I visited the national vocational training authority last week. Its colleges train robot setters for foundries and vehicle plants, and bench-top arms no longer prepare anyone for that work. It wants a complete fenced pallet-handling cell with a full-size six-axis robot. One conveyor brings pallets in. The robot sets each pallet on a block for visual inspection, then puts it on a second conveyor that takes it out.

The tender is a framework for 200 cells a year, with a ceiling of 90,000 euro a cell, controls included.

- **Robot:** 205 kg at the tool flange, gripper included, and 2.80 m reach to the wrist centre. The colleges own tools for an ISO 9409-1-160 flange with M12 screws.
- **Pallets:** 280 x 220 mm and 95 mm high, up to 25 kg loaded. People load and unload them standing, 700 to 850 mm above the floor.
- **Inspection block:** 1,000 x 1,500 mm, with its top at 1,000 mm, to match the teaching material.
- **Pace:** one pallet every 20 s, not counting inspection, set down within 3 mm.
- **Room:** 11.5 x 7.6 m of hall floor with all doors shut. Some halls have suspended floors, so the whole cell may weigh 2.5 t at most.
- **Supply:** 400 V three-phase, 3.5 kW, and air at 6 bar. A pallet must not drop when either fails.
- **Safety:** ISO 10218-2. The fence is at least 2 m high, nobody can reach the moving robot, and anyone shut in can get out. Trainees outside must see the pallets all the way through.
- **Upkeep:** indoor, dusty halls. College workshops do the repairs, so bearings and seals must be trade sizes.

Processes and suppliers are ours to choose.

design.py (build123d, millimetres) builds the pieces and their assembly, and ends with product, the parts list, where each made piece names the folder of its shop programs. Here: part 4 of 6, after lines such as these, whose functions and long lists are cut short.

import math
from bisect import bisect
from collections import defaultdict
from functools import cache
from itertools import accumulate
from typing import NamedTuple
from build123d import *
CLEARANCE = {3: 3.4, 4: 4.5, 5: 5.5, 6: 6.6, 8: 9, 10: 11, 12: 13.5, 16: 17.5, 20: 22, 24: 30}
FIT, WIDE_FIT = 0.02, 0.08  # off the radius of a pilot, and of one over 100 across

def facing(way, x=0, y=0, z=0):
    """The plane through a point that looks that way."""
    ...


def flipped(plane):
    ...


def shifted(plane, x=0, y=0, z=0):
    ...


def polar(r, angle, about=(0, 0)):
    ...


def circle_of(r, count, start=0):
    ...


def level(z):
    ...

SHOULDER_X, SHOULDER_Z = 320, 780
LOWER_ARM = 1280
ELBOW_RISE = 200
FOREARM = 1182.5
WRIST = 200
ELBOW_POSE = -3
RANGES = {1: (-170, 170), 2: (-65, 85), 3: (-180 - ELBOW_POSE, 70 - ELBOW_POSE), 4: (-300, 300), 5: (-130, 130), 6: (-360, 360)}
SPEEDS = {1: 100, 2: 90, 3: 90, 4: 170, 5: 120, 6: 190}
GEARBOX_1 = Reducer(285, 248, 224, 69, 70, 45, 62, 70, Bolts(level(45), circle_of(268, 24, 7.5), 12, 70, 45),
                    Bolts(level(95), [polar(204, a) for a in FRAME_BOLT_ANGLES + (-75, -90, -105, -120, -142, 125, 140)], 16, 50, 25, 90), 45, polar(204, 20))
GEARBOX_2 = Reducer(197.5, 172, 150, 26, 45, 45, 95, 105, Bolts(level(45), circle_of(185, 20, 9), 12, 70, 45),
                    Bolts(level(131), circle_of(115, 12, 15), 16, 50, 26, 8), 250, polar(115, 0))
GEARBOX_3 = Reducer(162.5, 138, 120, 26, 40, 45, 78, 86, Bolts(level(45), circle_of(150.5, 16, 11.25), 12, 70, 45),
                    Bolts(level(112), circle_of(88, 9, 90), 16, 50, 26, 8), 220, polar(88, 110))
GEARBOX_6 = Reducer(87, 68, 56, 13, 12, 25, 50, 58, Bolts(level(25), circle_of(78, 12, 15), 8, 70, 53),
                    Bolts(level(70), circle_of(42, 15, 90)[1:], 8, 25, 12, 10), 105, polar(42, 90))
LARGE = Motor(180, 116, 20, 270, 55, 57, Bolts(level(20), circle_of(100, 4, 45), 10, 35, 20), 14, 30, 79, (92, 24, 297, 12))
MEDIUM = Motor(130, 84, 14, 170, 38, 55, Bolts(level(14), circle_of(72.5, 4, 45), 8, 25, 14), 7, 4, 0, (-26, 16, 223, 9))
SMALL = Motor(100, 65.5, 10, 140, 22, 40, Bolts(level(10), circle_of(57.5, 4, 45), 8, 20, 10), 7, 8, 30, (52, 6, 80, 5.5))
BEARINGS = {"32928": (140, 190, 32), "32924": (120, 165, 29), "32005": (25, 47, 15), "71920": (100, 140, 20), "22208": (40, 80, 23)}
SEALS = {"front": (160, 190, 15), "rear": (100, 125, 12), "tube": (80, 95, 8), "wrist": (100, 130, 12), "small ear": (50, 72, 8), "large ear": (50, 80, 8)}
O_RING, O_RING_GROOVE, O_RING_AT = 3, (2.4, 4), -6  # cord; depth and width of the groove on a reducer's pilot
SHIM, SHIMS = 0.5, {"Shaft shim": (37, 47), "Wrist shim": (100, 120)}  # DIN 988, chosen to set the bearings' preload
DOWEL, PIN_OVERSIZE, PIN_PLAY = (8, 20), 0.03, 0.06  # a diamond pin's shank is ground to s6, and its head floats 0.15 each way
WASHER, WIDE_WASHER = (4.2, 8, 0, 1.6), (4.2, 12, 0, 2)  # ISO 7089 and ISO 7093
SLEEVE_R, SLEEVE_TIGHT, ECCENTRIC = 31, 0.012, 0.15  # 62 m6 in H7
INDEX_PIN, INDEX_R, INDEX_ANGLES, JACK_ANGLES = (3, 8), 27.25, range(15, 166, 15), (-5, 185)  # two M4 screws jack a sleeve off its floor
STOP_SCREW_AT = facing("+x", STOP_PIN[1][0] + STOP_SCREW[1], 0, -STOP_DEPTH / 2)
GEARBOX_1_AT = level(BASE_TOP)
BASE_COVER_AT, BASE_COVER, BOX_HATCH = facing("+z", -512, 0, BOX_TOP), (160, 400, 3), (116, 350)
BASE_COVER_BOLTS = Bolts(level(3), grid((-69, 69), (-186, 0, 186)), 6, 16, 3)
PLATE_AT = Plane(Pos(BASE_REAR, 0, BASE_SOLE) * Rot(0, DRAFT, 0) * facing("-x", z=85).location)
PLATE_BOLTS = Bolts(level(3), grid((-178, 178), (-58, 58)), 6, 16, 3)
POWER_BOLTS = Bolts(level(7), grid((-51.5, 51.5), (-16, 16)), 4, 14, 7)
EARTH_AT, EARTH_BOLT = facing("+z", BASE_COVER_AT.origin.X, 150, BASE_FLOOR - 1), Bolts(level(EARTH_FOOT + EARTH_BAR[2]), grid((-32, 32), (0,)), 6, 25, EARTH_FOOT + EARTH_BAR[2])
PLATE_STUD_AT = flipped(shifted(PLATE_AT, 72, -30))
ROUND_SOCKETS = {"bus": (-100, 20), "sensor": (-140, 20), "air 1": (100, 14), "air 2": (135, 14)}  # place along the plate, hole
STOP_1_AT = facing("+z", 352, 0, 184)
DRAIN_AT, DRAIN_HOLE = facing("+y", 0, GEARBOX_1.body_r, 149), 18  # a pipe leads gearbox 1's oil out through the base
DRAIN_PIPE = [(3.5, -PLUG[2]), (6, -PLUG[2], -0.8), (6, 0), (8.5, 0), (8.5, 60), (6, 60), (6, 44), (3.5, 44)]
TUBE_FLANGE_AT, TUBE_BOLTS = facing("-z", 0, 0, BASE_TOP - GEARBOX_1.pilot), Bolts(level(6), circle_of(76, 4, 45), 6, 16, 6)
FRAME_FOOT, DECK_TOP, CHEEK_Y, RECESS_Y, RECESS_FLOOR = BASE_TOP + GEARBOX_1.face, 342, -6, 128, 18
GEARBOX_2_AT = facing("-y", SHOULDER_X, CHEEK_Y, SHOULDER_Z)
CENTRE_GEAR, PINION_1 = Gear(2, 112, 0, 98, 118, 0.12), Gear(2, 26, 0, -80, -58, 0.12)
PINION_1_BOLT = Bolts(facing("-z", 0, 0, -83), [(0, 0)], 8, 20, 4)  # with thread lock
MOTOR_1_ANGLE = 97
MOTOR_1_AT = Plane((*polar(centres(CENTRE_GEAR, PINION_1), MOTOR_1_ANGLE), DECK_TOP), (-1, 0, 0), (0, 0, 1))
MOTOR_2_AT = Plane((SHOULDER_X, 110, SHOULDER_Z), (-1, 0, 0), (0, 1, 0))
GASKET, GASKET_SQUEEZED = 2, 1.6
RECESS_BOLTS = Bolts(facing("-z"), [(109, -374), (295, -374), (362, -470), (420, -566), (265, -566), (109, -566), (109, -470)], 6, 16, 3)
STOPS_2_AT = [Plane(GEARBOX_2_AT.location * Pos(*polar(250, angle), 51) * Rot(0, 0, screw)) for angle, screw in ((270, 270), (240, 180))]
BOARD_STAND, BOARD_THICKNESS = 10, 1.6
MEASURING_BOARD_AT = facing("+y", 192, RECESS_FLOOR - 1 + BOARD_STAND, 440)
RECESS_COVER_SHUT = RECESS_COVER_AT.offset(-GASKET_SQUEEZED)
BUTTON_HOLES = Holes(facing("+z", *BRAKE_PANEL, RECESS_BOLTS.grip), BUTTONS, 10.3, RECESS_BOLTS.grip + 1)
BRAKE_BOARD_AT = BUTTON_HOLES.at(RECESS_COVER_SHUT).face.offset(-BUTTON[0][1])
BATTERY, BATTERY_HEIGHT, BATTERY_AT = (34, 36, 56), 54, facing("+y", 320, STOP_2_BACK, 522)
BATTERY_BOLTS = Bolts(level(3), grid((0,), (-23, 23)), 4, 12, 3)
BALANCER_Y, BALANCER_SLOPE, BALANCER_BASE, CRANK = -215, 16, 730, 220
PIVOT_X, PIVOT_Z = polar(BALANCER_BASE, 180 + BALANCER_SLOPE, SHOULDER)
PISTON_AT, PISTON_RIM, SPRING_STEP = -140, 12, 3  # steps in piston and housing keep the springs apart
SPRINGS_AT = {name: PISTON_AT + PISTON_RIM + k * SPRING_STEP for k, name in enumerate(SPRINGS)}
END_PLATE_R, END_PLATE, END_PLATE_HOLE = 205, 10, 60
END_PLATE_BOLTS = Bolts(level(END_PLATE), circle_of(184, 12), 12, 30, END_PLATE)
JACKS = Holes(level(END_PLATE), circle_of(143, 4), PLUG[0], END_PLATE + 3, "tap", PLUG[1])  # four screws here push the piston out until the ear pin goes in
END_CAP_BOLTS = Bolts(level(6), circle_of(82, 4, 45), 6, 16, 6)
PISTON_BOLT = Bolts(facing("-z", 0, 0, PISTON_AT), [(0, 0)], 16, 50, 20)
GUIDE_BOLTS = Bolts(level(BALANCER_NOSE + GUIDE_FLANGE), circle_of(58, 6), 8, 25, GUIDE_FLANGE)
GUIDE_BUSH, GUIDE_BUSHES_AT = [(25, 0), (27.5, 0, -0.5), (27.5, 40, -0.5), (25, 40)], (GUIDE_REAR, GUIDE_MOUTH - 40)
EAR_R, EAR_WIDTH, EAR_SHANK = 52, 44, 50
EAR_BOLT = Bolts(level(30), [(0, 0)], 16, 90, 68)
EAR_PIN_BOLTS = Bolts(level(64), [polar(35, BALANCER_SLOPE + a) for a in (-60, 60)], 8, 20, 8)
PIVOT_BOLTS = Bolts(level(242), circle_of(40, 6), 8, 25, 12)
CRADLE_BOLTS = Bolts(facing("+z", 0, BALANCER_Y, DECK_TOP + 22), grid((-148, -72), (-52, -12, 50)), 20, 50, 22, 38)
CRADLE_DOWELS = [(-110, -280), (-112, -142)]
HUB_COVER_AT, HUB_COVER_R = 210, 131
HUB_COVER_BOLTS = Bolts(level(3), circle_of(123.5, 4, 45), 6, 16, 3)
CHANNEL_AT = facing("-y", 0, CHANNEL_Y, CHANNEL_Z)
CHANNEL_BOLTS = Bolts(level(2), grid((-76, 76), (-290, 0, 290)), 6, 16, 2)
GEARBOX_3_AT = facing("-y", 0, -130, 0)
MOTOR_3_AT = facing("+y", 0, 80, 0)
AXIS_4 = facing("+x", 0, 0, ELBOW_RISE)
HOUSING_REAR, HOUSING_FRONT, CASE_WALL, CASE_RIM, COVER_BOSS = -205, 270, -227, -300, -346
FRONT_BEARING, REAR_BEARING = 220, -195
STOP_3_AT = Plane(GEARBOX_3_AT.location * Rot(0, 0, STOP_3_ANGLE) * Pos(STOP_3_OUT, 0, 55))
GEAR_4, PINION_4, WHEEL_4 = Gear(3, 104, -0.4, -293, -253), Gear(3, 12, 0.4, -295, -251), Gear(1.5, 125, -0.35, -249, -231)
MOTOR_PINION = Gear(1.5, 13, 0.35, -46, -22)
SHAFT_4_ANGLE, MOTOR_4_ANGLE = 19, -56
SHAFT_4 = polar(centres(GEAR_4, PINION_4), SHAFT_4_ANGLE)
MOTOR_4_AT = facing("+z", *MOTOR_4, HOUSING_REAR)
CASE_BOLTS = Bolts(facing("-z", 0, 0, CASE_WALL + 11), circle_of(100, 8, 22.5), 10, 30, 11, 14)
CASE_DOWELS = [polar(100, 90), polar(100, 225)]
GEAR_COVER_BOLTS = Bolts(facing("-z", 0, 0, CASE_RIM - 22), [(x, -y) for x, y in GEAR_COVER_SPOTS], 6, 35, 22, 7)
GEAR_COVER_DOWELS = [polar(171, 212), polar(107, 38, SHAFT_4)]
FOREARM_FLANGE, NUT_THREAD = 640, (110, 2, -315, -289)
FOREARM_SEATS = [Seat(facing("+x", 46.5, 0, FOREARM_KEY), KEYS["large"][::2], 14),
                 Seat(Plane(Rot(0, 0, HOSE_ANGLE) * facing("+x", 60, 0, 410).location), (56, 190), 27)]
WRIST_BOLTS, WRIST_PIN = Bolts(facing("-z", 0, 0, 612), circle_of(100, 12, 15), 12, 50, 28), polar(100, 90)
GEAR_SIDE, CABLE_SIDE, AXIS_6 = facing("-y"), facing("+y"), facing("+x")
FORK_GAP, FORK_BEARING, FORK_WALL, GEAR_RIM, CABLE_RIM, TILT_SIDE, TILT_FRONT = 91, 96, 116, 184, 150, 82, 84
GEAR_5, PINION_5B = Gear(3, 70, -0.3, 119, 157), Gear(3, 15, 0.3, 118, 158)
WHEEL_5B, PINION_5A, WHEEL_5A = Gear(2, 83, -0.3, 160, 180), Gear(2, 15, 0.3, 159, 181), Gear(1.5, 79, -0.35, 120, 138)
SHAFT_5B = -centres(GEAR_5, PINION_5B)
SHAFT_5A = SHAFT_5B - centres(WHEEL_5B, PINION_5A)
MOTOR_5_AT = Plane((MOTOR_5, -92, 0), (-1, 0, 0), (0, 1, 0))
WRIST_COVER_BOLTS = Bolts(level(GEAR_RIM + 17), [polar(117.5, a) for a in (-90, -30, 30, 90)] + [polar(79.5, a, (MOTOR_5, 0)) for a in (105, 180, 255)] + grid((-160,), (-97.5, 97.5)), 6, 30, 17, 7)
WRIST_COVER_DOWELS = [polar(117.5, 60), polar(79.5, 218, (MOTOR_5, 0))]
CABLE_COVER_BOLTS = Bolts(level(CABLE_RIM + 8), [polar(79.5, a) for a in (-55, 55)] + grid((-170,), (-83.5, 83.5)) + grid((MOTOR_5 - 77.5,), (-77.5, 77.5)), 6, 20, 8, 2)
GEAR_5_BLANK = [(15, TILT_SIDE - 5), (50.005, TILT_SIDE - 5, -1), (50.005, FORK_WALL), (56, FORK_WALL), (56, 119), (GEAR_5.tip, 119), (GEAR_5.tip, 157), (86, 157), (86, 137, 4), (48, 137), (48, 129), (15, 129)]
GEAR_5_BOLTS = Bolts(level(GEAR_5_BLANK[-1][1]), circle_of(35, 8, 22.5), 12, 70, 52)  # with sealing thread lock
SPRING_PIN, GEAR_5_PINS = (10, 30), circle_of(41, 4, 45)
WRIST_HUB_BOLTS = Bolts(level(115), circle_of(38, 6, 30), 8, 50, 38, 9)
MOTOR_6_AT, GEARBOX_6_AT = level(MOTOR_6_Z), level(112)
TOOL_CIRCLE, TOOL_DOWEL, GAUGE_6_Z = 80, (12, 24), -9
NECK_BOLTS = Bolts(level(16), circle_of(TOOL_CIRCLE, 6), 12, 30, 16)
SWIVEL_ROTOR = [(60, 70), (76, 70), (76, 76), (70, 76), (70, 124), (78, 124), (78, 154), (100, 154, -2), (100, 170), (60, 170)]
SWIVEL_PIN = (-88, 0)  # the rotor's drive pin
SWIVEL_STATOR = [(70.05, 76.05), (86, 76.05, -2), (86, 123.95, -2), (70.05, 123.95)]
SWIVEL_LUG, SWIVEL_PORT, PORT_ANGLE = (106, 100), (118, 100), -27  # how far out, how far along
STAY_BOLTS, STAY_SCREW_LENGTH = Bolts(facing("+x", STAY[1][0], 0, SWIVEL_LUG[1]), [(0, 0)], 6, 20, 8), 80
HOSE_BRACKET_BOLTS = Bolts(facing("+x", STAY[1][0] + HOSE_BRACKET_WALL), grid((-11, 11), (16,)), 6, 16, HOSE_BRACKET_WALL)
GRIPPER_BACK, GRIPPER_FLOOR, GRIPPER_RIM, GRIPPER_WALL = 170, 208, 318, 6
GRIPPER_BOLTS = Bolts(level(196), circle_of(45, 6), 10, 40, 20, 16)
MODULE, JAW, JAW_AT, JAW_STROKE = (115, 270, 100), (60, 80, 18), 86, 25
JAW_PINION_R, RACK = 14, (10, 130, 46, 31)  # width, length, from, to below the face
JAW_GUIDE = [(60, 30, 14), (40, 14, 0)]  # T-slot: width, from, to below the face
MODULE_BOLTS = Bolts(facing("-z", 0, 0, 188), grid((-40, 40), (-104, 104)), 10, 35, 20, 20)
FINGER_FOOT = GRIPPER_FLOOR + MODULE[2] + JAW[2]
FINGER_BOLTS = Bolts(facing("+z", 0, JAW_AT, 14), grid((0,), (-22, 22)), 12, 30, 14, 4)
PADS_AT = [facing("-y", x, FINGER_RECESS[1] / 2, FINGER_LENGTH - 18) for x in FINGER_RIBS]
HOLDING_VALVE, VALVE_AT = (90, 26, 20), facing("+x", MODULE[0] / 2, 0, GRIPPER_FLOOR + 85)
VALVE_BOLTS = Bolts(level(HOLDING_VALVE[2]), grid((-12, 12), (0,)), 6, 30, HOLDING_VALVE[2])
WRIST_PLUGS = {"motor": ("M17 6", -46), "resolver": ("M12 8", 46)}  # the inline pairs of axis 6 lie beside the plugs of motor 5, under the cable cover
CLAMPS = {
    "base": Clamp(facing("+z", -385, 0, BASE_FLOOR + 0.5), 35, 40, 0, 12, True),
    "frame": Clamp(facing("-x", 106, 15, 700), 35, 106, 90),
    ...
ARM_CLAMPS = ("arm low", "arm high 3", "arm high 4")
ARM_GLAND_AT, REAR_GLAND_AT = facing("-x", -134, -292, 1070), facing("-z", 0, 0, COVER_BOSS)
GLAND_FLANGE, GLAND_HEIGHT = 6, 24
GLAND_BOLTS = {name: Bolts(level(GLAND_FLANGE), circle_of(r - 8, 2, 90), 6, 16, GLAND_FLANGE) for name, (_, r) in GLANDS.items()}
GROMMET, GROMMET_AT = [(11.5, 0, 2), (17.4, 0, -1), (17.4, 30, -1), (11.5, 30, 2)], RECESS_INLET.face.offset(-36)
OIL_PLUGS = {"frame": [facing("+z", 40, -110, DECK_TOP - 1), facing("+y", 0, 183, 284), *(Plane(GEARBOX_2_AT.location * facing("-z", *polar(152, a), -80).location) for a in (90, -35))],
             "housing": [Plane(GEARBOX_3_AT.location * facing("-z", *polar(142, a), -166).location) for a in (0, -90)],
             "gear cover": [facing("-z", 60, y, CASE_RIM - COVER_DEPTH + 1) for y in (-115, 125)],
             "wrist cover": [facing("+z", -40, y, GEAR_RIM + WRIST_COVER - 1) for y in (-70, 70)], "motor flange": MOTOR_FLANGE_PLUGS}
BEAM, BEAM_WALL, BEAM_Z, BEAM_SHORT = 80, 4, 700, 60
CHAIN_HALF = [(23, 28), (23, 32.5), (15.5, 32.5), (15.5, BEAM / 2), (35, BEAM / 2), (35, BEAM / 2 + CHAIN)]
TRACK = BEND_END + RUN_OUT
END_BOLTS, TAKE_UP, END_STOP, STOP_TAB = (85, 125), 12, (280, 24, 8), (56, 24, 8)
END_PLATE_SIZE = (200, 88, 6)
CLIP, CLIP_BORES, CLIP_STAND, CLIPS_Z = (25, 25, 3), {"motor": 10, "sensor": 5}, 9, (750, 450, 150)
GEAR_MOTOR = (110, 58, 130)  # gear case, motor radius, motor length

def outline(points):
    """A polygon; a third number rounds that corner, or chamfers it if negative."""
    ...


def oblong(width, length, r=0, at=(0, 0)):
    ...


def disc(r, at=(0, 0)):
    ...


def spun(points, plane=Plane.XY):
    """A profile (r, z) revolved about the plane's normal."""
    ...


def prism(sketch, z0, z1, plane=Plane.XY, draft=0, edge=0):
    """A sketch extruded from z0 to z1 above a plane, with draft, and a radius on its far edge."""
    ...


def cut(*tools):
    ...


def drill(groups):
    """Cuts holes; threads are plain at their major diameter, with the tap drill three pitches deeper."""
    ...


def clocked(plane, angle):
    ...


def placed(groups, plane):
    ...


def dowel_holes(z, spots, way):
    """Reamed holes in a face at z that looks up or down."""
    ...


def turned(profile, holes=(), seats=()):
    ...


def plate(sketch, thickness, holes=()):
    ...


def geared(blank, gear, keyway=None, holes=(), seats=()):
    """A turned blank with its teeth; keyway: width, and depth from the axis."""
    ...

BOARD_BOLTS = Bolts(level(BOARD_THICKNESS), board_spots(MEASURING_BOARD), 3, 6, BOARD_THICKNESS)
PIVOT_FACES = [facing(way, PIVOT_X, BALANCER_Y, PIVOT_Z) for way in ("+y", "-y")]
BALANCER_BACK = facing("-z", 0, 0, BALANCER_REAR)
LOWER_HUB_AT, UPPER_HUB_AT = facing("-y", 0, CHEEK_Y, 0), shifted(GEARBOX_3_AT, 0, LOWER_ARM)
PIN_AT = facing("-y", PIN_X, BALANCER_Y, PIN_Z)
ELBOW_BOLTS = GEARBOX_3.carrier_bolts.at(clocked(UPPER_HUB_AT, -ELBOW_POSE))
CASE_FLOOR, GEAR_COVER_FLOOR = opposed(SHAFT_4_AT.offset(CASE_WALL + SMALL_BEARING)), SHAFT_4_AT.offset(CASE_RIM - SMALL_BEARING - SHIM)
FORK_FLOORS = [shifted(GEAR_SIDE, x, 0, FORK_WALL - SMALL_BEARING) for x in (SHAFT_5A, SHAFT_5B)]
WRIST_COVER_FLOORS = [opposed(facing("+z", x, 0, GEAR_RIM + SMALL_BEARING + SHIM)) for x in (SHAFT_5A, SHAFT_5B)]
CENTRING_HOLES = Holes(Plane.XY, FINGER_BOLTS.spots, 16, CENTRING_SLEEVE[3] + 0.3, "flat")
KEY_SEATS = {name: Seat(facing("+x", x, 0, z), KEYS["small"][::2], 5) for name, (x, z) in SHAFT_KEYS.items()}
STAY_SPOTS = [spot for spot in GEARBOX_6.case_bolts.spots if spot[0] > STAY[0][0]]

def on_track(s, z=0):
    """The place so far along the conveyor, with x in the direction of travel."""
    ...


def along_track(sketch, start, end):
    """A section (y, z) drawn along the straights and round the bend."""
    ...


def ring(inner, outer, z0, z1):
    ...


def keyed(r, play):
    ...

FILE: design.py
# ---- Cycloidal reducers

def reducer_levels(gearbox):
    """Heights of the inside: the hold flange's end, the floor and roof of the discs' room, and a main bearing's width."""
    span = gearbox.top + gearbox.pilot
    return -gearbox.pilot, -gearbox.pilot + 0.36 * span, -gearbox.pilot + 0.68 * span, 0.16 * span


def crank_circle(gearbox):
    """The circle of the three crankshafts, and the radii of a crank and of a carrier post."""
    room = gearbox.carrier_r - gearbox.bore_r
    return gearbox.bore_r + 0.42 * room, 0.14 * room, 0.22 * room


def reducer_case(gearbox, holes=()):
    end, floor, roof, bearing = reducer_levels(gearbox)
    neck, seat = gearbox.carrier_r + 0.5, (gearbox.carrier_r + 2 * gearbox.body_r) / 3
    pins = (neck + seat) / 2
    depth, width = O_RING_GROOVE
    groove = [(gearbox.body_r - sunk, O_RING_AT + k * width / 2) for sunk, k in ((FIT, -1), (depth, -1), (depth, 1), (FIT, 1)) if gearbox is not GEARBOX_1]
    return turned([(neck, end), (gearbox.body_r - FIT, end, -1), *groove, (gearbox.body_r - FIT, 0), (gearbox.flange_r, 0), (gearbox.flange_r, gearbox.flange, -1), (gearbox.body_r, gearbox.flange),
                   (gearbox.body_r, gearbox.top, -2), (neck, gearbox.top), (neck, roof + bearing), (seat, roof + bearing), (seat, roof), (pins, roof), (pins, floor), (seat, floor),
                   (seat, floor - bearing), (neck, floor - bearing)], [*gearbox.case_bolts._replace(grip=gearbox.flange - 1).through(), *holes])


def reducer_o_ring(gearbox):
    with BuildPart() as part:
        Torus(gearbox.body_r - O_RING_GROOVE[0] + O_RING / 2, O_RING / 2)
    return part.part


def reducer_bearing(gearbox):
    return ring(gearbox.carrier_r - 4 + FIT, (gearbox.carrier_r + 2 * gearbox.body_r) / 3, 0, reducer_levels(gearbox)[3])


def reducer_carrier(gearbox, holes=()):
    end, floor, roof, bearing = reducer_levels(gearbox)
    circle, crank, post = crank_circle(gearbox)
    r = gearbox.carrier_r - FIT
    with BuildPart() as part:
        for inner, outer, way in ((floor, end, -1), (roof, gearbox.face, 1)):
            step = inner + way * (bearing + FIT)
            add(spun([(gearbox.bore_r, inner), (gearbox.carrier_r - 4, inner), (gearbox.carrier_r - 4, step), (r, step), (r, outer, -1), (gearbox.bore_r, outer)]))
        add([prism(disc(post, spot), floor, roof) for spot in circle_of(circle, 3, 60)])
        cut(*(prism(disc(crank, spot), floor - bearing, roof + bearing / 2) for spot in circle_of(circle, 3)))
        drill([*gearbox.carrier_bolts.tapped(), dowel_holes(gearbox.face, [gearbox.pin], "+z"), *holes])
    return part.part


def reducer_crank(gearbox):
    _, floor, roof, bearing = reducer_levels(gearbox)
    crank, middle = crank_circle(gearbox)[1], (floor + roof) / 2
    with BuildPart() as part:
        add(prism(disc(crank), floor - bearing, roof + bearing / 2))
        add([prism(disc(1.4 * crank, (k * crank / 10, 0)), middle, z) for k, z in ((1, floor + 0.5), (-1, roof - 0.5))])
    return part.part


def reducer_disc(gearbox):
    """A cycloid disc about its own middle; it has no lobes, and rides on the carrier without its orbit"""
    _, floor, roof, _ = reducer_levels(gearbox)
    circle, crank, post = crank_circle(gearbox)
    with BuildSketch() as sketch:
        Circle(gearbox.carrier_r + 2)
        Circle(gearbox.bore_r + crank / 10, mode=Mode.SUBTRACT)
        with PolarLocations(circle, 3):
            Circle(1.4 * crank, mode=Mode.SUBTRACT)
        with PolarLocations(circle, 3, 60):
            Circle(post + crank / 5, mode=Mode.SUBTRACT)
    return plate(sketch.sketch, (roof - floor) / 2 - 1)


def reducer_input(gearbox, motor, motor_z):
    """The input gear, with a keyed sleeve for the shaft of the motor whose flange lies at motor_z."""
    mouth, foot, shank = motor_z + motor.shoulder, motor_z + motor.shaft + 2, min(gearbox.bore_r - 1.5, motor.shaft_r + 9)
    journal, floor, collar = gearbox.bore_r - FIT, reducer_levels(gearbox)[1], -gearbox.pilot - FIT
    with BuildPart() as part:
        add(spun([(0, mouth), (shank, mouth), (shank, collar - 3), (journal + 3, collar - 3), (journal + 3, collar), (journal, collar), (journal, floor), (0, floor)]))
        cut(prism(keyed(motor.shaft_r, 0), mouth, foot))
    return part.part


def make_centre_gear():
    r, gear = GEARBOX_1.bore_r, CENTRE_GEAR
    return geared([(46, 30), (r - FIT, 30), (r - FIT, GEARBOX_1.face + 0.05), (r + 6, GEARBOX_1.face + 0.05), (r + 6, gear.z0), (gear.tip, gear.z0), (gear.tip, gear.z1), (46, gear.z1)], gear)


# ---- Gripper module and swivel

def make_swivel_rotor():
    with BuildPart() as part:
        add(spun(SWIVEL_ROTOR))
        add(prism(disc(4, SWIVEL_PIN), GRIPPER_BACK, GRIPPER_BACK + 10))
    return part.part


def make_swivel_stator():
    with BuildPart() as part:
        add(spun(SWIVEL_STATOR))
        add(prism(oblong(24, 30, 3, (0, SWIVEL_LUG[1])), 80, SWIVEL_LUG[0], Plane.YZ))
        add(Rot(0, 0, PORT_ANGLE) * prism(oblong(44, 36, 4, (0, SWIVEL_PORT[1])), 80, SWIVEL_PORT[0], Plane.YZ))
        drill(STAY_BOLTS.tapped())
    return part.part


def make_gripper_module():
    with BuildPart() as part:
        extrude(oblong(*MODULE[:2], 12), MODULE[2])
        cut(*(prism(oblong(width + 0.1, JAW[1] + JAW_STROKE, at=(0, k * (JAW_AT - JAW_STROKE / 2))), MODULE[2] - low - 0.05, MODULE[2] - high + 0.05)
              for k in (-1, 1) for width, low, high in JAW_GUIDE))
        cut(prism(oblong(2 * (JAW_PINION_R + RACK[0] + 1), 2 * JAW_AT + JAW[1]), MODULE[2] - RACK[2] - 0.05, MODULE[2] - JAW_GUIDE[0][1]))
        cut(prism(disc(5.02), MODULE[2] - RACK[2] - 10, MODULE[2] - RACK[3] + 10))
        drill(MODULE_TAPS)
    return part.part


def make_gripper_pinion():
    """Keeps the two jaws in step; its teeth and the module's piston are left off"""
    low, high = -RACK[2], -RACK[3] + 0.95
    return turned([(0, low - 9), (5, low - 9), (5, low), (JAW_PINION_R, low), (JAW_PINION_R, high), (5, high), (5, high + 8), (0, high + 8)])


MODULE_TAPS = placed(MODULE_BOLTS.tapped() + VALVE_BOLTS.at(VALVE_AT).tapped(), level(-GRIPPER_FLOOR))
JAW_TAPS = FINGER_BOLTS.at(shifted(Plane.XY, 0, -JAW_AT, JAW[2])).tapped()


def make_gripper_jaw():
    with BuildPart() as part:
        add([prism(oblong(width, JAW[1]), -low, -high) for width, low, high in JAW_GUIDE])
        extrude(oblong(JAW_GUIDE[1][0], JAW[1]), JAW[2])
        rack_x = JAW_PINION_R + RACK[0] / 2 + 0.1
        add(prism(oblong(*RACK[:2], at=(rack_x, 30 - RACK[1] / 2)), -RACK[2] + 0.5, -RACK[3]))
        add(prism(oblong(RACK[0], 50, at=(rack_x, 0)), -RACK[3], -JAW_GUIDE[0][1]))
        drill([*JAW_TAPS, CENTRING_HOLES.at(level(JAW[2]))])
    return part.part


def make_holding_valve():
    return plate(oblong(*HOLDING_VALVE[:2], 2), HOLDING_VALVE[2], VALVE_BOLTS.through())


# ---- Conveyor chain and end units: the wheel turns about y at the origin, and the beam lies toward +x

def make_conveyor_chain():
    """A link chain on toothed wheels, drawn as a band of the links' section on plain wheels"""
    runs = [outline([(y, k * z) for y, z in CHAIN_HALF] + [(-y, k * z) for y, z in CHAIN_HALF[::-1]]) for k in (1, -1)]
    with BuildPart() as wrap:
        revolve(Plane.YZ * runs[1], Axis.Y, 180)
    with BuildPart() as part:
        add([along_track(run, 0, TRACK) for run in runs])
        add([wrap.part, on_track(TRACK) * Rot(0, 0, 180) * wrap.part])
    return part.part


def end_unit(driven):
    length, height, wall = END_PLATE_SIZE
    case, motor_r, motor_length = GEAR_MOTOR
    side, tongue = BEAM / 2 + wall, 2 * CHAIN_HALF[0][1] - 8
    with BuildPart() as part:
        add([prism(oblong(length, height, 40, (length / 2 - height / 2, 0)), k * BEAM / 2, k * side, Plane.XZ) for k in (1, -1)])
        add(prism(oblong(12, tongue, at=(BEAM_SHORT - 6, 0)), -side, side, Plane.XZ))
        if driven:
            add(prism(oblong(case, 2 * case, 20, (0, height / 2 - case)), -side, -side - case / 2, Plane.XZ, edge=8))
            add(prism(oblong(case, case, 20, (0, -case)), -side, case / 2 - side, Plane.XZ, edge=8))
            add(spun([(0, case / 2 - 8), (motor_r - 14, case / 2 - 8), (motor_r - 14, case / 2 + 15), (motor_r - 4, case / 2 + 15), (motor_r - 4, motor_length), (motor_r, motor_length),
                      (motor_r, motor_length + 60, 12), (0, motor_length + 60)], facing("-x", 0, side, -case)))
        cut(prism(disc(12.55), -side, side, Plane.XZ))
        cut(*(prism(oblong(CLEARANCE[8] + TAKE_UP, CLEARANCE[8], CLEARANCE[8], (x + TAKE_UP / 2, 0)), -side, side, Plane.XZ) for x in END_BOLTS))
    return part.part


def make_chain_wheel():
    side, half = BEAM / 2 + END_PLATE_SIZE[2] - 0.2, BEAM / 2 - 0.2
    rim = [(BEAM / 2 - 0.03, -half), (BEAM / 2 - 0.03, -CHAIN_HALF[0][0] - 1), (CHAIN_HALF[0][1] - 0.03, -CHAIN_HALF[0][0] - 1)]
    return spun([(0, -side), (12.5, -side), (12.5, -half), *rim, *((r, -z) for r, z in rim[::-1]), (12.5, half), (12.5, side), (0, side)])


# ---- Where each copy sits, on which body, and at which step it goes in

PLACES, BODIES, JOINS, JOINTS, COUPLES, DRIVES, ORDER = defaultdict(list), defaultdict(list, floor=[]), [], [], [], [], []


def copy_of(piece, body_name, place):
    PLACES[piece].append(place.location if isinstance(place, Plane) else place)
    BODIES[body_name].append(name := f"{piece}-{len(PLACES[piece])}")
    return name


def put(steps, names, way, travel=150):
    steps.append({"put": list(names), "from": list(way), "travel": travel} if steps else {"put": list(names)})
    return names


def fit(steps, piece, body_name, plane, way=1, travel=150, join=None):
    """One copy on a plane; it comes from above (1), from below (-1) or along a given way."""
    name = copy_of(piece, body_name, plane)
    put(steps, [name], plane.z_dir * way if isinstance(way, int) else way, travel)
    if join:
        JOINS.extend([name, other, join[0]] for other in join[1:])
    return name


def fasten(steps, bolts, body_name, plane=Plane.XY):
    bolts = bolts.at(plane)
    names = [copy_of(f"Screw M{bolts.size}x{bolts.length}", body_name, place) for place in bolts.places()]
    return put(steps, names, bolts.face.z_dir, bolts.length + bolts.sunk + 2)


def on_bolts(steps, piece, bolts, plane, height, travel=25):
    face = bolts.at(plane).face.offset(height)
    put(steps, [copy_of(piece, "floor", shifted(face, *spot)) for spot in bolts.spots], face.z_dir, travel)


def sleeve_through(steps, bolts, plane, length, sunk=0):
    """Sleeves across the hollow sections take the screws' preload."""
    on_bolts(steps, f"Crush sleeve {length}", bolts, plane, -sunk - length, length + 5)


def bolt_through(steps, bolts, plane, washer=None, wide_washer=False):
    """Screws with flange nuts; the washer named lies under the head, a wide one under the nut."""
    far = bolts._replace(face=flipped(bolts.face.offset(-bolts.grip)), spots=[(x, -y) for x, y in bolts.spots])
    if washer:
        on_bolts(steps, washer, bolts, plane, 0)
    fasten(steps, bolts._replace(face=bolts.face.offset({None: 0, "Washer 8": WASHER[-1], "Wide washer 8": WIDE_WASHER[-1]}[washer])), "floor", plane)
    if wide_washer:
        on_bolts(steps, "Wide washer 8", far, plane, 0)
    on_bolts(steps, "Flange nut M8", far, plane, WIDE_WASHER[-1] * wide_washer)


def round_about(steps, *onward):
    """Gives steps more straight moves, further out."""
    for step in steps:
        step["path"] = [list(Vector(step.pop("from")) * step.pop("travel")), *map(list, onward)]


def fasten_from_the_sides(steps, bolts, body_name, plane):
    for side in (1, -1):
        fasten(steps, bolts._replace(spots=[(x, y) for x, y in bolts.spots if side * y > 0]), body_name, plane)
        round_about(steps[-1:], bolts.at(plane).face.y_dir * side * 400)


def bring(steps, name, group, way, travel):
    steps.append({"group": name, "steps": group})
    put(steps, ["@" + name], way, travel)


def within(outer, inner):
    return Plane(outer.location * (inner.location if isinstance(inner, Plane) else inner))


def hinge(name, on, moves, plane, **more):
    JOINTS.append({"name": name, "type": "hinge", "on": on, "moves": moves, "at": list(plane.origin), "axis": list(plane.z_dir), **more})


def bearing(steps, size, plane, outer_body, inner_body, way, housing):
    rings = [copy_of(f"Bearing {size} {side} ring", body_name, plane) for side, body_name in (("outer", outer_body), ("inner", inner_body))]
    JOINS.append([rings[0], housing, "press"])
    return put(steps, rings, plane.z_dir * way)[1]


def servo(steps, axis, size, motor, plane, body_name):
    """Puts a motor as one unit, and gives its rotor a hinge."""
    fixed = [copy_of(f"{size} motor {part}", body_name, plane) for part in ("housing", "stator", "brake", "resolver")]
    fixed += [copy_of(f"{size} motor bearing", body_name, plane.offset(z)) for z in (0, 0.95 * motor.length)]
    rotor = copy_of(f"{size} motor rotor", f"rotor {axis}", plane)
    put(steps, [*fixed, rotor], plane.z_dir, 260)
    hinge(f"rotor {axis}", body_name, f"rotor {axis}", plane)
    rated, peak = (min(round(torque * RATIOS[axis] * EFFICIENCY[axis]), limit) for torque, limit in zip(MOTOR_TORQUES[size], GEARING_TORQUES[axis]))
    DRIVES.append({"joint": f"axis {axis}", "by": [fixed[1], rotor], "rated": rated, "peak": peak, "speed": SPEEDS[axis], "brake": True})
    MOTORS[axis] = (fixed[0], motor, plane)
    return rotor


def reducer(steps, axis, gearbox, plane, case_body, carrier_body, input_body, input_turn=0):
    _, floor, roof, width = reducer_levels(gearbox)
    circle, crank, _ = crank_circle(gearbox)
    name = f"Gearbox {axis}"
    gear, carrier = copy_of(f"{name} input gear", input_body, clocked(plane, input_turn)), copy_of(f"{name} carrier", carrier_body, plane)
    put(steps, [copy_of(f"{name} case", case_body, plane), carrier, gear,
                *([] if gearbox is GEARBOX_1 else [copy_of(f"{name} O-ring", case_body, plane.offset(O_RING_AT))]),
                *(copy_of(f"{name} main bearing", case_body, plane.offset(z)) for z in (floor - width, roof)),
                *(copy_of(f"{name} crankshaft", carrier_body, shifted(plane, *spot)) for spot in circle_of(circle, 3)),
                *(copy_of(f"{name} cycloid disc", carrier_body, shifted(plane, k * crank / 10, 0, z + 0.5)) for k, z in ((1, floor), (-1, (floor + roof) / 2)))], plane.z_dir, 300)
    clocking_pin(steps, carrier_body, carrier, plane.offset(gearbox.face), gearbox.pin)
    COUPLES.append({"follows": input_body, "drive": f"axis {axis}", "ratio": gearbox.ratio * (-1 if axis in (1, 6) else 1), "between": [gear, carrier], "unit": True})


def stop_pin(steps, plane, body_name):
    pin = fit(steps, "Stop pin", body_name, plane)
    fit(steps, "Stop damper", body_name, plane, join=("press", pin))
    fit(steps, "Set screw M10x16", body_name, within(plane, STOP_SCREW_AT), travel=25)


def clamp_on(steps, name, body_name, link=Plane.XY, onward=()):
    clamp = CLAMPS[name]
    plane = clocked(within(link, clamp.foot), clamp.turn)
    HOLDS[name] = {"by": fit(steps, f"Hose clamp {clamp.bore}x{clamp.stand}", body_name, plane, travel=28), "at": list(plane.offset(clamp.stand).origin), "along": list(plane.x_dir)}
    if onward:
        round_about(steps[-1:], *onward)


def gland_on(steps, name, body_name, plane):
    HOLDS[f"{name} gland"] = {"by": fit(steps, f"{name.capitalize()} gland", body_name, plane), "at": list(plane.offset(GLAND_HEIGHT / 2).origin), "along": list(plane.z_dir)}
    fasten(steps, GLAND_BOLTS[name], body_name, plane)


def oil_plugs(steps, name, body_name, link=Plane.XY):
    for face in OIL_PLUGS[name]:
        fit(steps, "Oil plug", body_name, within(link, face), travel=30)


def cover_pins(steps, body_name, casting_name, places):
    """A round and a diamond pin, far apart in a rim."""
    near, far = (place.offset(-DOWEL[1] / 2) for place in places)
    fit(steps, "Dowel 8x20", body_name, near, join=("press", casting_name))
    fit(steps, "Diamond pin", body_name, Plane(far.origin, far.origin - near.origin, far.z_dir), join=("press", casting_name))


def clocking_pin(steps, body_name, holder, face, spot):
    """A diamond pin beside a pilot."""
    place = shifted(face, *spot)
    fit(steps, "Diamond pin", body_name, Plane(place.origin, place.origin - face.origin, face.z_dir).offset(-DOWEL[1] / 2), join=("press", holder))

def sleeved_cup(steps, floor, body_name, housing, shimmed=False):
    """The cup of a lay shaft's bearing in its sleeve; gives the plane that it stands on."""
    fit(steps, "Dowel 3x8", body_name, shifted(floor, 0, ECCENTRIC + INDEX_R, 0.5 - INDEX_PIN[1] / 2), join=("press", housing))
    sleeve = fit(steps, "Eccentric sleeve", body_name, shifted(floor, 0, ECCENTRIC), join=("press", housing))
    if shimmed:
        fit(steps, "Shaft shim", body_name, floor)
    fit(steps, "Bearing 32005 outer ring", body_name, cup := floor.offset(SHIM * shimmed), join=("press", sleeve))
    return cup


def cone_on(steps, cup, body_name, shaft):
    fit(steps, "Bearing 32005 inner ring", body_name, cup, -1, 40, ("press", shaft))


def meshing(gear, turn, pinion, toward):
    """How far a pinion that lies toward that angle is turned to mesh with a gear."""
    return toward + 180 + 180 / pinion.teeth - (turn - toward) * gear.teeth / pinion.teeth


def gear_pair(follows, drive, pinion, wheel, copies, sense=-1):
    COUPLES.append({"follows": follows, "drive": drive, "ratio": sense * wheel.teeth / pinion.teeth, "between": copies})


def lay_shaft(steps, name, shaft, wheel, plane, way, cups):
    """A pinion shaft with its keyed wheel and the cones for those cups, shrunk and pressed on aside."""
    group, body_name = [], f"shaft {name}"
    shaft = fit(group, shaft, body_name, plane)
    fit(group, "Key 8x7", body_name, within(plane, KEY_SEATS[name].floor))
    wheel = fit(group, wheel, body_name, plane, -1 if name == "5a" else 1, join=("press", shaft))
    for cup in cups:
        cone_on(group, cup, body_name, shaft)
    bring(steps, body_name, group, way, 150)
    return shaft, wheel


def geared_motor(steps, axis, plane, body_name, pinion_plane):
    group = []
    rotor = servo(group, axis, "Medium", MEDIUM, plane, body_name)
    pinion = fit(group, "Motor pinion", f"rotor {axis}", pinion_plane, -1, join=("press", rotor))
    bring(steps, f"motor {axis}", group, plane.z_dir, 320 if axis == 5 else 60)
    fasten(steps, MEDIUM.bolts, body_name, plane)
    return pinion


MOTORS, HOLDS, FLOOR_LEADS, BONDS = {}, {}, {}, {}
MOTOR_TORQUES = {"Large": (30, 72), "Medium": (17, 36), "Small": (7.5, 16)}  # at standstill and peak, N m; the top speeds, 2360 to 3750 rpm, are run with less torque and a weakened field
GEARING_TORQUES = {1: (4900, 12250), 2: (7000, 17500), 3: (4900, 12250), 4: (1330, 2660), 5: (1330, 2660), 6: (650, 1625)}  # the drives' currents are limited to these
RATIOS = {1: GEARBOX_1.ratio * CENTRE_GEAR.teeth / PINION_1.teeth, 2: GEARBOX_2.ratio, 3: GEARBOX_3.ratio,
          4: GEAR_4.teeth / PINION_4.teeth * WHEEL_4.teeth / MOTOR_PINION.teeth,
          5: GEAR_5.teeth / PINION_5B.teeth * WHEEL_5B.teeth / PINION_5A.teeth * WHEEL_5A.teeth / MOTOR_PINION.teeth, 6: GEARBOX_6.ratio}
EFFICIENCY = {1: 0.83, 2: 0.85, 3: 0.85, 4: 0.94, 5: 0.91, 6: 0.83}
X, Y, Z = Vector(1, 0, 0), Vector(0, 1, 0), Vector(0, 0, 1)
ARM_LINK = facing("+z", SHOULDER_X, 0, SHOULDER_Z)
ELBOW_LINK = within(ARM_LINK, Pos(0, 0, LOWER_ARM) * Rot(0, ELBOW_POSE, 0))
TUBE_LINK = within(ELBOW_LINK, AXIS_4)
WRIST_LINK = shifted(ELBOW_LINK, FOREARM, 0, ELBOW_RISE)
FLANGE_LINK = within(WRIST_LINK, AXIS_6)
TOOL_LINK = FLANGE_LINK.offset(WRIST)
BALANCER_LINK = Plane(Pos(PIVOT_X, BALANCER_Y, PIVOT_Z) * Rot(0, 90 - BALANCER_SLOPE, 0))


def lay_base():
    fit(ORDER, "Base", "floor", Plane.XY)
    clamp_on(ORDER, "base", "floor", onward=(X * 300, Z * 200))
    fit(ORDER, "Earth bar", "floor", EARTH_AT, travel=200)
    on_bolts(ORDER, "Earth screw", EARTH_BOLT, EARTH_AT, 0, 200)
    hinge("axis 1", "floor", "frame", GEARBOX_1_AT, range=RANGES[1])
    hinge("centre gear", "frame", "centre gear", GEARBOX_1_AT.offset(GEARBOX_1.face))
    group, tube = [], []
    reducer(group, 1, GEARBOX_1, GEARBOX_1_AT, "floor", "frame", "centre gear", meshing(PINION_1, 180, CENTRE_GEAR, MOTOR_1_ANGLE - 180))
    flange = fit(tube, "Cable tube flange", "frame", TUBE_FLANGE_AT)
    fit(tube, "Cable tube", "frame", Plane.XY, join=("weld", flange))
    bring(group, "cable tube", tube, -Z, 300)
    fasten(group, TUBE_BOLTS, "frame", TUBE_FLANGE_AT)
    bring(ORDER, "gearbox 1", group, Z, 300)
    fasten(ORDER, GEARBOX_1.case_bolts, "floor", GEARBOX_1_AT)
    fit(ORDER, "Drain pipe", "floor", DRAIN_AT)
    fit(ORDER, "Oil plug", "floor", DRAIN_AT.offset(DRAIN_PIPE[4][1]), travel=30)
    stop_pin(ORDER, STOP_1_AT, "floor")
    group = []
    earth_stud(group, PLATE_STUD_AT, fit(group, "Connector plate", "floor", PLATE_AT))
    fit(group, "Power socket", "floor", PLATE_AT)
    fasten(group, POWER_BOLTS, "floor", PLATE_AT)
    put(group, [copy_of("Lock nut M4", "floor", flipped(shifted(PLATE_AT, *spot))) for spot in POWER_BOLTS.spots], -PLATE_AT.z_dir, 25)
    for name, (x, d) in ROUND_SOCKETS.items():
        fit(group, "Air coupling" if "air" in name else "Signal socket", "floor", shifted(PLATE_AT, x))
        fit(group, f"Panel nut M{d}", "floor", flipped(shifted(PLATE_AT, x)))
    bring(ORDER, "connector plate", group, -X, 100)
    fasten(ORDER, PLATE_BOLTS, "floor", PLATE_AT)


def lay_frame():
    frame = fit(ORDER, "Frame", "frame", Plane.XY, travel=200)
    fasten(ORDER, GEARBOX_1.carrier_bolts, "frame", GEARBOX_1_AT)
    fit(ORDER, "Tube seal", "frame", facing("-z", 0, 0, DECK_TOP), -1, 40, ("press", frame))
    oil_plugs(ORDER, "frame", "frame")
    group = []
    servo(group, 1, "Large", LARGE, MOTOR_1_AT, "frame")
    pinion = fit(group, "Axis 1 pinion", "rotor 1", MOTOR_1_AT, -1)
    fit(group, "End washer", "rotor 1", flipped(MOTOR_1_AT.offset(PINION_1.z0)))
    fasten(group, PINION_1_BOLT, "rotor 1", MOTOR_1_AT)
    bring(ORDER, "motor 1", group, Z, 120)
    fasten(ORDER, LARGE.bolts, "frame", MOTOR_1_AT)
    gear_pair("rotor 1", "centre gear", PINION_1, CENTRE_GEAR, [pinion, "Gearbox 1 input gear-1"])
    reducer(ORDER, 2, GEARBOX_2, GEARBOX_2_AT, "frame", "lower arm", "rotor 2", 180)
    fasten(ORDER, GEARBOX_2.case_bolts, "frame", GEARBOX_2_AT)
    servo(ORDER, 2, "Large", LARGE, MOTOR_2_AT, "frame")
    fasten(ORDER, LARGE.bolts, "frame", MOTOR_2_AT)
    for at in STOPS_2_AT:
        stop_pin(ORDER, at, "frame")
    clamp_on(ORDER, "frame", "frame")
    HOLDS["recess"] = {"by": fit(ORDER, "Grommet", "frame", GROMMET_AT, travel=40, join=("press", frame)), "at": list(GROMMET_AT.offset(15).origin), "along": list(Z)}
    put(ORDER, [copy_of("Standoff", "frame", shifted(MEASURING_BOARD_AT, *spot, -BOARD_STAND)) for spot in BOARD_BOLTS.spots], Y)
    fit(ORDER, "Measuring board", "frame", MEASURING_BOARD_AT)
    fasten(ORDER, BOARD_BOLTS, "frame", MEASURING_BOARD_AT)
    fit(ORDER, "Backup battery", "frame", BATTERY_AT)
    fasten(ORDER, BATTERY_BOLTS, "frame", BATTERY_AT)


def lay_lower_arm():
    hinge("axis 2", "frame", "lower arm", flipped(GEARBOX_2_AT), range=RANGES[2])
    fit(ORDER, "Lower arm", "lower arm", ARM_LINK, -Y)
    fasten(ORDER, GEARBOX_2.carrier_bolts, "lower arm", GEARBOX_2_AT)
    for name in ARM_CLAMPS:
        clamp_on(ORDER, name, "lower arm", ARM_LINK)
    gland_on(ORDER, "arm", "lower arm", within(ARM_LINK, ARM_GLAND_AT))


def lay_balancer():
    at, pin, group, rod, guide = BALANCER_LINK, within(ARM_LINK, PIN_AT), [], [], []
    cover_pins(ORDER, "frame", "Frame-1", [facing("+z", *spot, DECK_TOP) for spot in CRADLE_DOWELS])
    fit(ORDER, "Cradle", "frame", Plane.XY)
    fasten(ORDER, CRADLE_BOLTS, "frame")
    housing = fit(group, "Balancer housing", "balancer", at)
    for face in PIVOT_FACES:
        fit(group, "Pivot bush", "balancer", face, travel=40, join=("press", housing))
    sleeve = fit(guide, "Rod guide", "balancer", at)
    for z, way in zip(GUIDE_BUSHES_AT, (-1, 1)):
        fit(guide, "Guide bush", "balancer", at.offset(z), way, join=("press", sleeve))
    bring(group, "rod guide", guide, at.z_dir, 260)
    fasten(group, GUIDE_BOLTS, "balancer", at)
    for name, z in SPRINGS_AT.items():
        fit(group, f"{name.capitalize()} spring", "balancer", at.offset(z), -1, 580)
    fit(rod, "Piston rod", "piston", at)
    fit(rod, "Piston", "piston", at.offset(PISTON_AT), -1)
    fasten(rod, PISTON_BOLT, "piston", at)
    bring(group, "piston", rod, -at.z_dir, 620)
    back = within(at, BALANCER_BACK)
    fit(group, "Balancer end plate", "balancer", back)
    fasten(group, END_PLATE_BOLTS, "balancer", back)
    ear = fit(group, "Rod ear", "piston", clocked(pin, BALANCER_SLOPE), at.z_dir)
    bearing(group, "22208", pin.offset(-BEARINGS["22208"][2] / 2), "piston", "lower arm", 1, ear)
    for name, side in (("Small", pin), ("Large", flipped(pin))):
        fit(group, f"{name} ear seal", "piston", side.offset(1 - EAR_WIDTH / 2), -1, 40, ("press", ear))
    bring(ORDER, "balancer", group, -X, 130)
    round_about(ORDER[-1:], Z * 500)
    for face in PIVOT_FACES:
        fit(ORDER, "Balancer pivot", "frame", face, travel=66)
        fasten(ORDER, PIVOT_BOLTS, "frame", face)
    fit(ORDER, "Ear pin", "lower arm", pin)
    fasten(ORDER, EAR_PIN_BOLTS, "lower arm", pin)
    fit(ORDER, "Ear sleeve", "lower arm", pin, -1, 52)
    round_about(ORDER[-1:], Z * -200, Y * -500)
    fasten(ORDER, EAR_BOLT, "lower arm", pin)
    put(ORDER, [copy_of("Jack hole plug", "balancer", place) for place in JACKS.at(back).places()], back.z_dir, 30)
    fit(ORDER, "Balancer cap", "balancer", back.offset(END_PLATE))
    fasten(ORDER, END_CAP_BOLTS, "balancer", back.offset(END_PLATE))
    for name in ("cradle left", "cradle right"):
        clamp_on(ORDER, name, "frame")
    hinge("balancer", "frame", "balancer", PIVOT_FACES[0])
    JOINTS.append({"name": "piston", "type": "slide", "on": "balancer", "moves": "piston", "at": list(at.offset(GUIDE_BUSHES_AT[1]).origin), "axis": list(at.z_dir), "range": [0, 235]})


def lay_upper_arm():
    at, link, group, shaft = TUBE_LINK, ELBOW_LINK, [], shifted(TUBE_LINK, *SHAFT_4)
    hinge("axis 3", "lower arm", "arm housing", flipped(within(link, GEARBOX_3_AT)), range=RANGES[3])
    hinge("axis 4", "arm housing", "forearm", at, range=RANGES[4])
    hinge("shaft 4", "arm housing", "shaft 4", shaft.offset(CASE_WALL))
    housing = fit(group, "Arm housing", "arm housing", link)
    front = bearing(group, "32928", at.offset(FRONT_BEARING), "arm housing", "forearm", 1, housing)
    fit(group, "Front seal", "arm housing", flipped(at.offset(HOUSING_FRONT - 1)), -1, join=("press", housing))
    forearm = fit(group, "Forearm", "forearm", at, travel=700, join=("press", front))
    fit(group, "Preload ring", "forearm", at, -1, 220)
    JOINS.append([bearing(group, "32924", at.offset(REAR_BEARING), "arm housing", "forearm", -1, housing), forearm, "press"])
    cover_pins(group, "arm housing", housing, [flipped(shifted(at, *spot, HOUSING_REAR)) for spot in CASE_DOWELS])
    fit(group, "Key 32x18", "forearm", within(at, FOREARM_SEATS[0].floor), travel=14)
    case = fit(group, "Gear case", "arm housing", at, -1)
    fasten(group, CASE_BOLTS, "arm housing", at)
    cup = sleeved_cup(group, within(at, CASE_FLOOR), "arm housing", case)
    turn = meshing(GEAR_4, 0, PINION_4, SHAFT_4_ANGLE)
    pinion, wheel = lay_shaft(group, "4", "Axis 4 pinion shaft", "Axis 4 wheel", clocked(shaft, turn), -at.z_dir, [cup])
    gear_pair("shaft 4", "axis 4", PINION_4, GEAR_4, [pinion, fit(group, "Axis 4 gear", "forearm", at, -1, 200, ("press", forearm))])
    fit(group, "Ring nut", "forearm", at, -1)
    cover_pins(group, "arm housing", case, [flipped(shifted(at, *spot, CASE_RIM)) for spot in GEAR_COVER_DOWELS])
    lid = []
    cover = fit(lid, "Gear cover", "arm housing", at)
    cone_on(group, sleeved_cup(lid, within(at, GEAR_COVER_FLOOR), "arm housing", cover, shimmed=True), "shaft 4", pinion)
    bring(group, "gear cover", lid, -at.z_dir, 100)
    fasten(group, GEAR_COVER_BOLTS, "arm housing", at)
    fit(group, "Sealing cap", "arm housing", shaft.offset(HOUSING_REAR), travel=30, join=("press", case))
    fit(group, "Rear seal", "arm housing", at.offset(COVER_BOSS + 7), -1, join=("press", cover))
    gland_on(group, "rear", "arm housing", within(at, REAR_GLAND_AT))
    oil_plugs(group, "gear cover", "arm housing", at)
    oil_plugs(group, "housing", "arm housing", link)
    motor = within(at, MOTOR_4_AT)
    small = geared_motor(group, 4, clocked(motor, 90), "arm housing", clocked(motor, meshing(WHEEL_4, turn, MOTOR_PINION, MOTOR_4_ANGLE)))
    gear_pair("rotor 4", "shaft 4", MOTOR_PINION, WHEEL_4, [small, wheel])
    stop_pin(group, within(link, STOP_3_AT), "arm housing")
    reducer(group, 3, GEARBOX_3, within(link, GEARBOX_3_AT), "arm housing", "lower arm", "rotor 3")
    fasten(group, GEARBOX_3.case_bolts, "arm housing", within(link, GEARBOX_3_AT))
    servo(group, 3, "Large", LARGE, within(link, MOTOR_3_AT), "arm housing")
    fasten(group, LARGE.bolts, "arm housing", within(link, MOTOR_3_AT))
    for name in ("elbow 3", "elbow 4"):
        clamp_on(group, name, "arm housing", link)
    clocking_pin(group, "forearm", forearm, at.offset(FOREARM_FLANGE), WRIST_PIN)
    clamp_on(group, "neck", "forearm", at, [at.z_dir * 400])
    bring(ORDER, "upper arm", group, Y, 200)
    hub = within(ARM_LINK, UPPER_HUB_AT)
    fasten(ORDER, ELBOW_BOLTS, "lower arm", ARM_LINK)
    fit(ORDER, "Hub cover", "lower arm", hub.offset(HUB_COVER_AT))
    fasten(ORDER, HUB_COVER_BOLTS, "lower arm", hub.offset(HUB_COVER_AT))


def lay_trunnion(steps, piece, side, fork, shimmed=False):
    """A journal of axis 5: its bearing is pressed on aside, and then goes into the warmed fork."""
    journal = fit(group := [], piece, "tilt housing", side)
    if shimmed:
        fit(group, "Wrist shim", "tilt housing", side.offset(FORK_WALL), -1)
    JOINS.append([bearing(group, "71920", side.offset(FORK_BEARING), "forearm", "tilt housing", -1, fork), journal, "press"])
    bring(steps, piece.lower(), group, side.z_dir, 150)
    return journal


def lay_wrist():
    link, at, group, tilt, drive = WRIST_LINK, FLANGE_LINK, [], [], []
    gears, cables, gearbox = within(link, GEAR_SIDE), within(link, CABLE_SIDE), within(at, GEARBOX_6_AT)
    hinge("axis 5", "forearm", "tilt housing", cables, range=RANGES[5])
    hinge("axis 6", "tilt housing", "tool", gearbox, range=RANGES[6])
    fit(drive, "Motor flange", "tilt housing", at)
    oil_plugs(drive, "motor flange", "tilt housing", at)
    servo(drive, 6, "Small", SMALL, flipped(within(at, MOTOR_6_AT)), "tilt housing")
    fasten(drive, SMALL.bolts, "tilt housing", flipped(within(at, MOTOR_6_AT)))
    housing = fit(tilt, "Tilt housing", "tilt housing", link)
    bring(tilt, "motor 6", drive, at.z_dir, 220)
    reducer(unit := [], 6, GEARBOX_6, gearbox, "tilt housing", "tool", "rotor 6")
    bring(tilt, "gearbox 6", unit, at.z_dir, 300)
    fit(tilt, "Swivel stay", "tilt housing", TOOL_LINK)
    bolts = GEARBOX_6.case_bolts
    fasten(tilt, bolts._replace(spots=[spot for spot in bolts.spots if spot not in STAY_SPOTS]), "tilt housing", gearbox)
    fasten(tilt, bolts._replace(spots=STAY_SPOTS, length=STAY_SCREW_LENGTH), "tilt housing", gearbox.offset(STAY_BOLTS.grip))
    fork = fit(group, "Wrist fork", "forearm", link)
    for side in (gears, cables):
        fit(group, "Wrist seal", "forearm", side.offset(FORK_BEARING - SEALS["wrist"][2]), join=("press", fork))
    seated = [sleeved_cup(group, within(link, floor), "forearm", fork) for floor in FORK_FLOORS]
    bring(group, "tilt housing", tilt, at.z_dir, 300)
    turn_b = meshing(GEAR_5, 0, PINION_5B, 180)
    turn_a = meshing(WHEEL_5B, turn_b, PINION_5A, 180)
    lid, train, shafts = [], [], {}
    cover = fit(lid, "Wrist cover", "forearm", gears)
    cups_a, cups_b = ([cup, sleeved_cup(lid, within(gears, floor), "forearm", cover, shimmed=True)] for cup, floor in zip(seated, WRIST_COVER_FLOORS))
    gear = lay_trunnion(train, "Axis 5 gear", gears, fork)
    for name, x in (("5a", SHAFT_5A), ("5b", SHAFT_5B)):
        hinge(f"shaft {name}", "forearm", f"shaft {name}", shifted(gears, x, 0, FORK_WALL))
    for name, stage, x, turn, cups in (("5b", "second", SHAFT_5B, turn_b, cups_b), ("5a", "first", SHAFT_5A, turn_a, cups_a)):
        shafts[name] = lay_shaft(train, name, f"Axis 5 {stage} shaft", f"Axis 5 {stage} wheel", clocked(shifted(gears, x), turn), -gears.x_dir, cups)
    bring(group, "axis 5 train", train, gears.z_dir, 150)  # wheels and cones overlap, so the three shafts are lowered in mesh
    fasten(group, GEAR_5_BOLTS, "tilt housing", gears)
    for spot in GEAR_5_PINS:
        fit(group, "Spring pin 10x30", "tilt housing", shifted(gears, *spot, GEAR_5_BLANK[0][1] - SPRING_PIN[1] / 2), join=("press", gear, housing))
    lay_trunnion(group, "Wrist hub", cables, fork, shimmed=True)
    fasten(group, WRIST_HUB_BOLTS, "tilt housing", cables)
    motor = within(link, MOTOR_5_AT)
    small = geared_motor(group, 5, motor, "forearm", clocked(motor, 180 - meshing(WHEEL_5A, turn_a, MOTOR_PINION, 180)))
    gear_pair("shaft 5b", "axis 5", PINION_5B, GEAR_5, [shafts["5b"][0], gear], 1)
    gear_pair("shaft 5a", "shaft 5b", PINION_5A, WHEEL_5B, [shafts["5a"][0], shafts["5b"][1]])
    gear_pair("rotor 5", "shaft 5a", MOTOR_PINION, WHEEL_5A, [small, shafts["5a"][1]], 1)
    cover_pins(group, "forearm", fork, [shifted(gears, *spot, GEAR_RIM) for spot in WRIST_COVER_DOWELS])
    bring(group, "wrist cover", lid, gears.z_dir, 100)
    fasten(group, WRIST_COVER_BOLTS, "forearm", gears)
    oil_plugs(group, "wrist cover", "forearm", gears)
    for use in WRIST_PLUGS:
        clamp_on(group, f"{use} lead", "forearm", link)
    flange = fit(pinned := [], "Tool flange", "tool", at)
    fit(pinned, "Dowel 12x24", "tool", shifted(TOOL_LINK, *polar(TOOL_CIRCLE, 90), -TOOL_DOWEL[1] / 2), join=("press", flange))
    bring(group, "tool flange", pinned, at.z_dir, 150)
    fasten(group, GEARBOX_6.carrier_bolts, "tool", gearbox)
    bring(ORDER, "wrist", group, at.z_dir, 100)
    fasten_from_the_sides(ORDER, WRIST_BOLTS, "forearm", TUBE_LINK)
    clamp_on(ORDER, "forearm", "forearm", TUBE_LINK)


def lay_gripper():
    at, group = TOOL_LINK, []
    fit(ORDER, "Gripper neck", "tool", at)
    fasten(ORDER, NECK_BOLTS, "tool", at)
    put(ORDER, [copy_of("Swivel rotor", "tool", at), copy_of("Swivel stator", "tilt housing", at)], at.z_dir)
    fasten(ORDER, STAY_BOLTS, "tilt housing", at)
    fit(ORDER, "Hose bracket", "tilt housing", at, at.x_dir, 40)
    fasten(ORDER, HOSE_BRACKET_BOLTS, "tilt housing", at)
    clamp_on(ORDER, "tool", "tilt housing", at)
    fit(ORDER, "Gripper housing", "tool", at)
    fasten(ORDER, GRIPPER_BOLTS, "tool", at)
    sides = {"upper jaw": at, "lower jaw": clocked(at, 180)}
    module = copy_of("Gripper module", "tool", at.offset(GRIPPER_FLOOR))
    jaws = [copy_of("Gripper jaw", name, shifted(side, 0, JAW_AT, GRIPPER_FLOOR + MODULE[2])) for name, side in sides.items()]
    pinion = copy_of("Gripper pinion", "jaw pinion", at.offset(GRIPPER_FLOOR + MODULE[2]))
    put(group, [module, pinion, *jaws], at.z_dir)
    fit(group, "Holding valve", "tool", within(at, VALVE_AT))
    fasten(group, VALVE_BOLTS, "tool", within(at, VALVE_AT))
    bring(ORDER, "gripper module", group, at.z_dir, 150)
    hinge("jaw pinion", "tool", "jaw pinion", at.offset(GRIPPER_FLOOR + MODULE[2] - RACK[2]))
    fasten_from_the_sides(ORDER, MODULE_BOLTS, "tool", at)
    for name, side in sides.items():
        foot = side.offset(FINGER_FOOT)
        put(ORDER, [copy_of("Centring sleeve", name, shifted(foot, x, JAW_AT + y)) for x, y in FINGER_BOLTS.spots], at.z_dir, 20)
        fit(ORDER, "Finger", name, foot)
        fasten(ORDER, FINGER_BOLTS, name, foot)
        put(ORDER, [copy_of("Gripper pad", name, within(foot, face)) for face in PADS_AT], -side.y_dir, 20)
        JOINTS.append({"name": name, "type": "slide", "on": "tool", "moves": name, "at": list(shifted(side, 0, JAW_AT, FINGER_FOOT - 40).origin), "axis": list(side.y_dir), "range": [-JAW_STROKE, 0]})
    COUPLES.append({"follows": "jaw pinion", "drive": "upper jaw", "ratio": math.degrees(1 / JAW_PINION_R), "between": [pinion, jaws[0]], "unit": True})
    COUPLES.append({"follows": "lower jaw", "drive": "jaw pinion", "ratio": math.radians(JAW_PINION_R), "between": [jaws[1], pinion], "unit": True})
    DRIVES.append({"joint": "upper jaw", "by": [module, jaws[0]], "rated": 4200, "peak": 4700, "speed": 60})


def close_covers():
    fit(ORDER, "Recess gasket", "frame", facing("-y", 0, RECESS_Y + GASKET), -1, 70)
    fit(lid := [], "Recess cover", "frame", RECESS_COVER_SHUT)
    seats = [flipped(Plane(place)) for place in BUTTON_HOLES.at(RECESS_COVER_SHUT).places()]
    buttons = put(lid, [copy_of("Brake button", "frame", seat) for seat in seats], -Y, 30)
    put(lid, [copy_of("Button guard", "frame", seat.offset(RECESS_BOLTS.grip)) for seat in seats], Y, 30)
    fit(lid, "Brake release board", "frame", BRAKE_BOARD_AT, travel=30, join=("solder", *buttons))
    bring(ORDER, "recess cover", lid, Y, 70)
    fasten(ORDER, RECESS_BOLTS, "frame", RECESS_COVER_SHUT)
    for piece, body_name, plane, bolts in (("Base cover", "floor", BASE_COVER_AT, BASE_COVER_BOLTS), ("Hose channel", "lower arm", within(ARM_LINK, CHANNEL_AT), CHANNEL_BOLTS),
                                           ("Cable cover", "forearm", within(WRIST_LINK, CABLE_SIDE), CABLE_COVER_BOLTS)):
        fit(ORDER, piece, body_name, plane, travel=70)
        fasten(ORDER, bolts, body_name, plane)
    fit(ORDER, "Rating plate", "floor", BASE_COVER_AT.offset(BASE_COVER[2]), travel=30, join=("glue", "Base cover-1"))


def down_to_floor(name, use, unit, socket, length, upright, side):
    """Clips for a unit's lead down a leg or post; length is the lead's way to the first of them."""
    piece = "Cable clip" if use in ("motor", "gate") else "Sensor clip"
    clips = {z: fit(ORDER, piece, "floor", shifted(side, 0, -z), travel=20, join=("glue", upright)) for z in CLIPS_Z if z < socket.origin.Z - 2 * CLIP[0]}
    FLOOR_LEADS[name] = (use, unit, socket, length, side, clips)
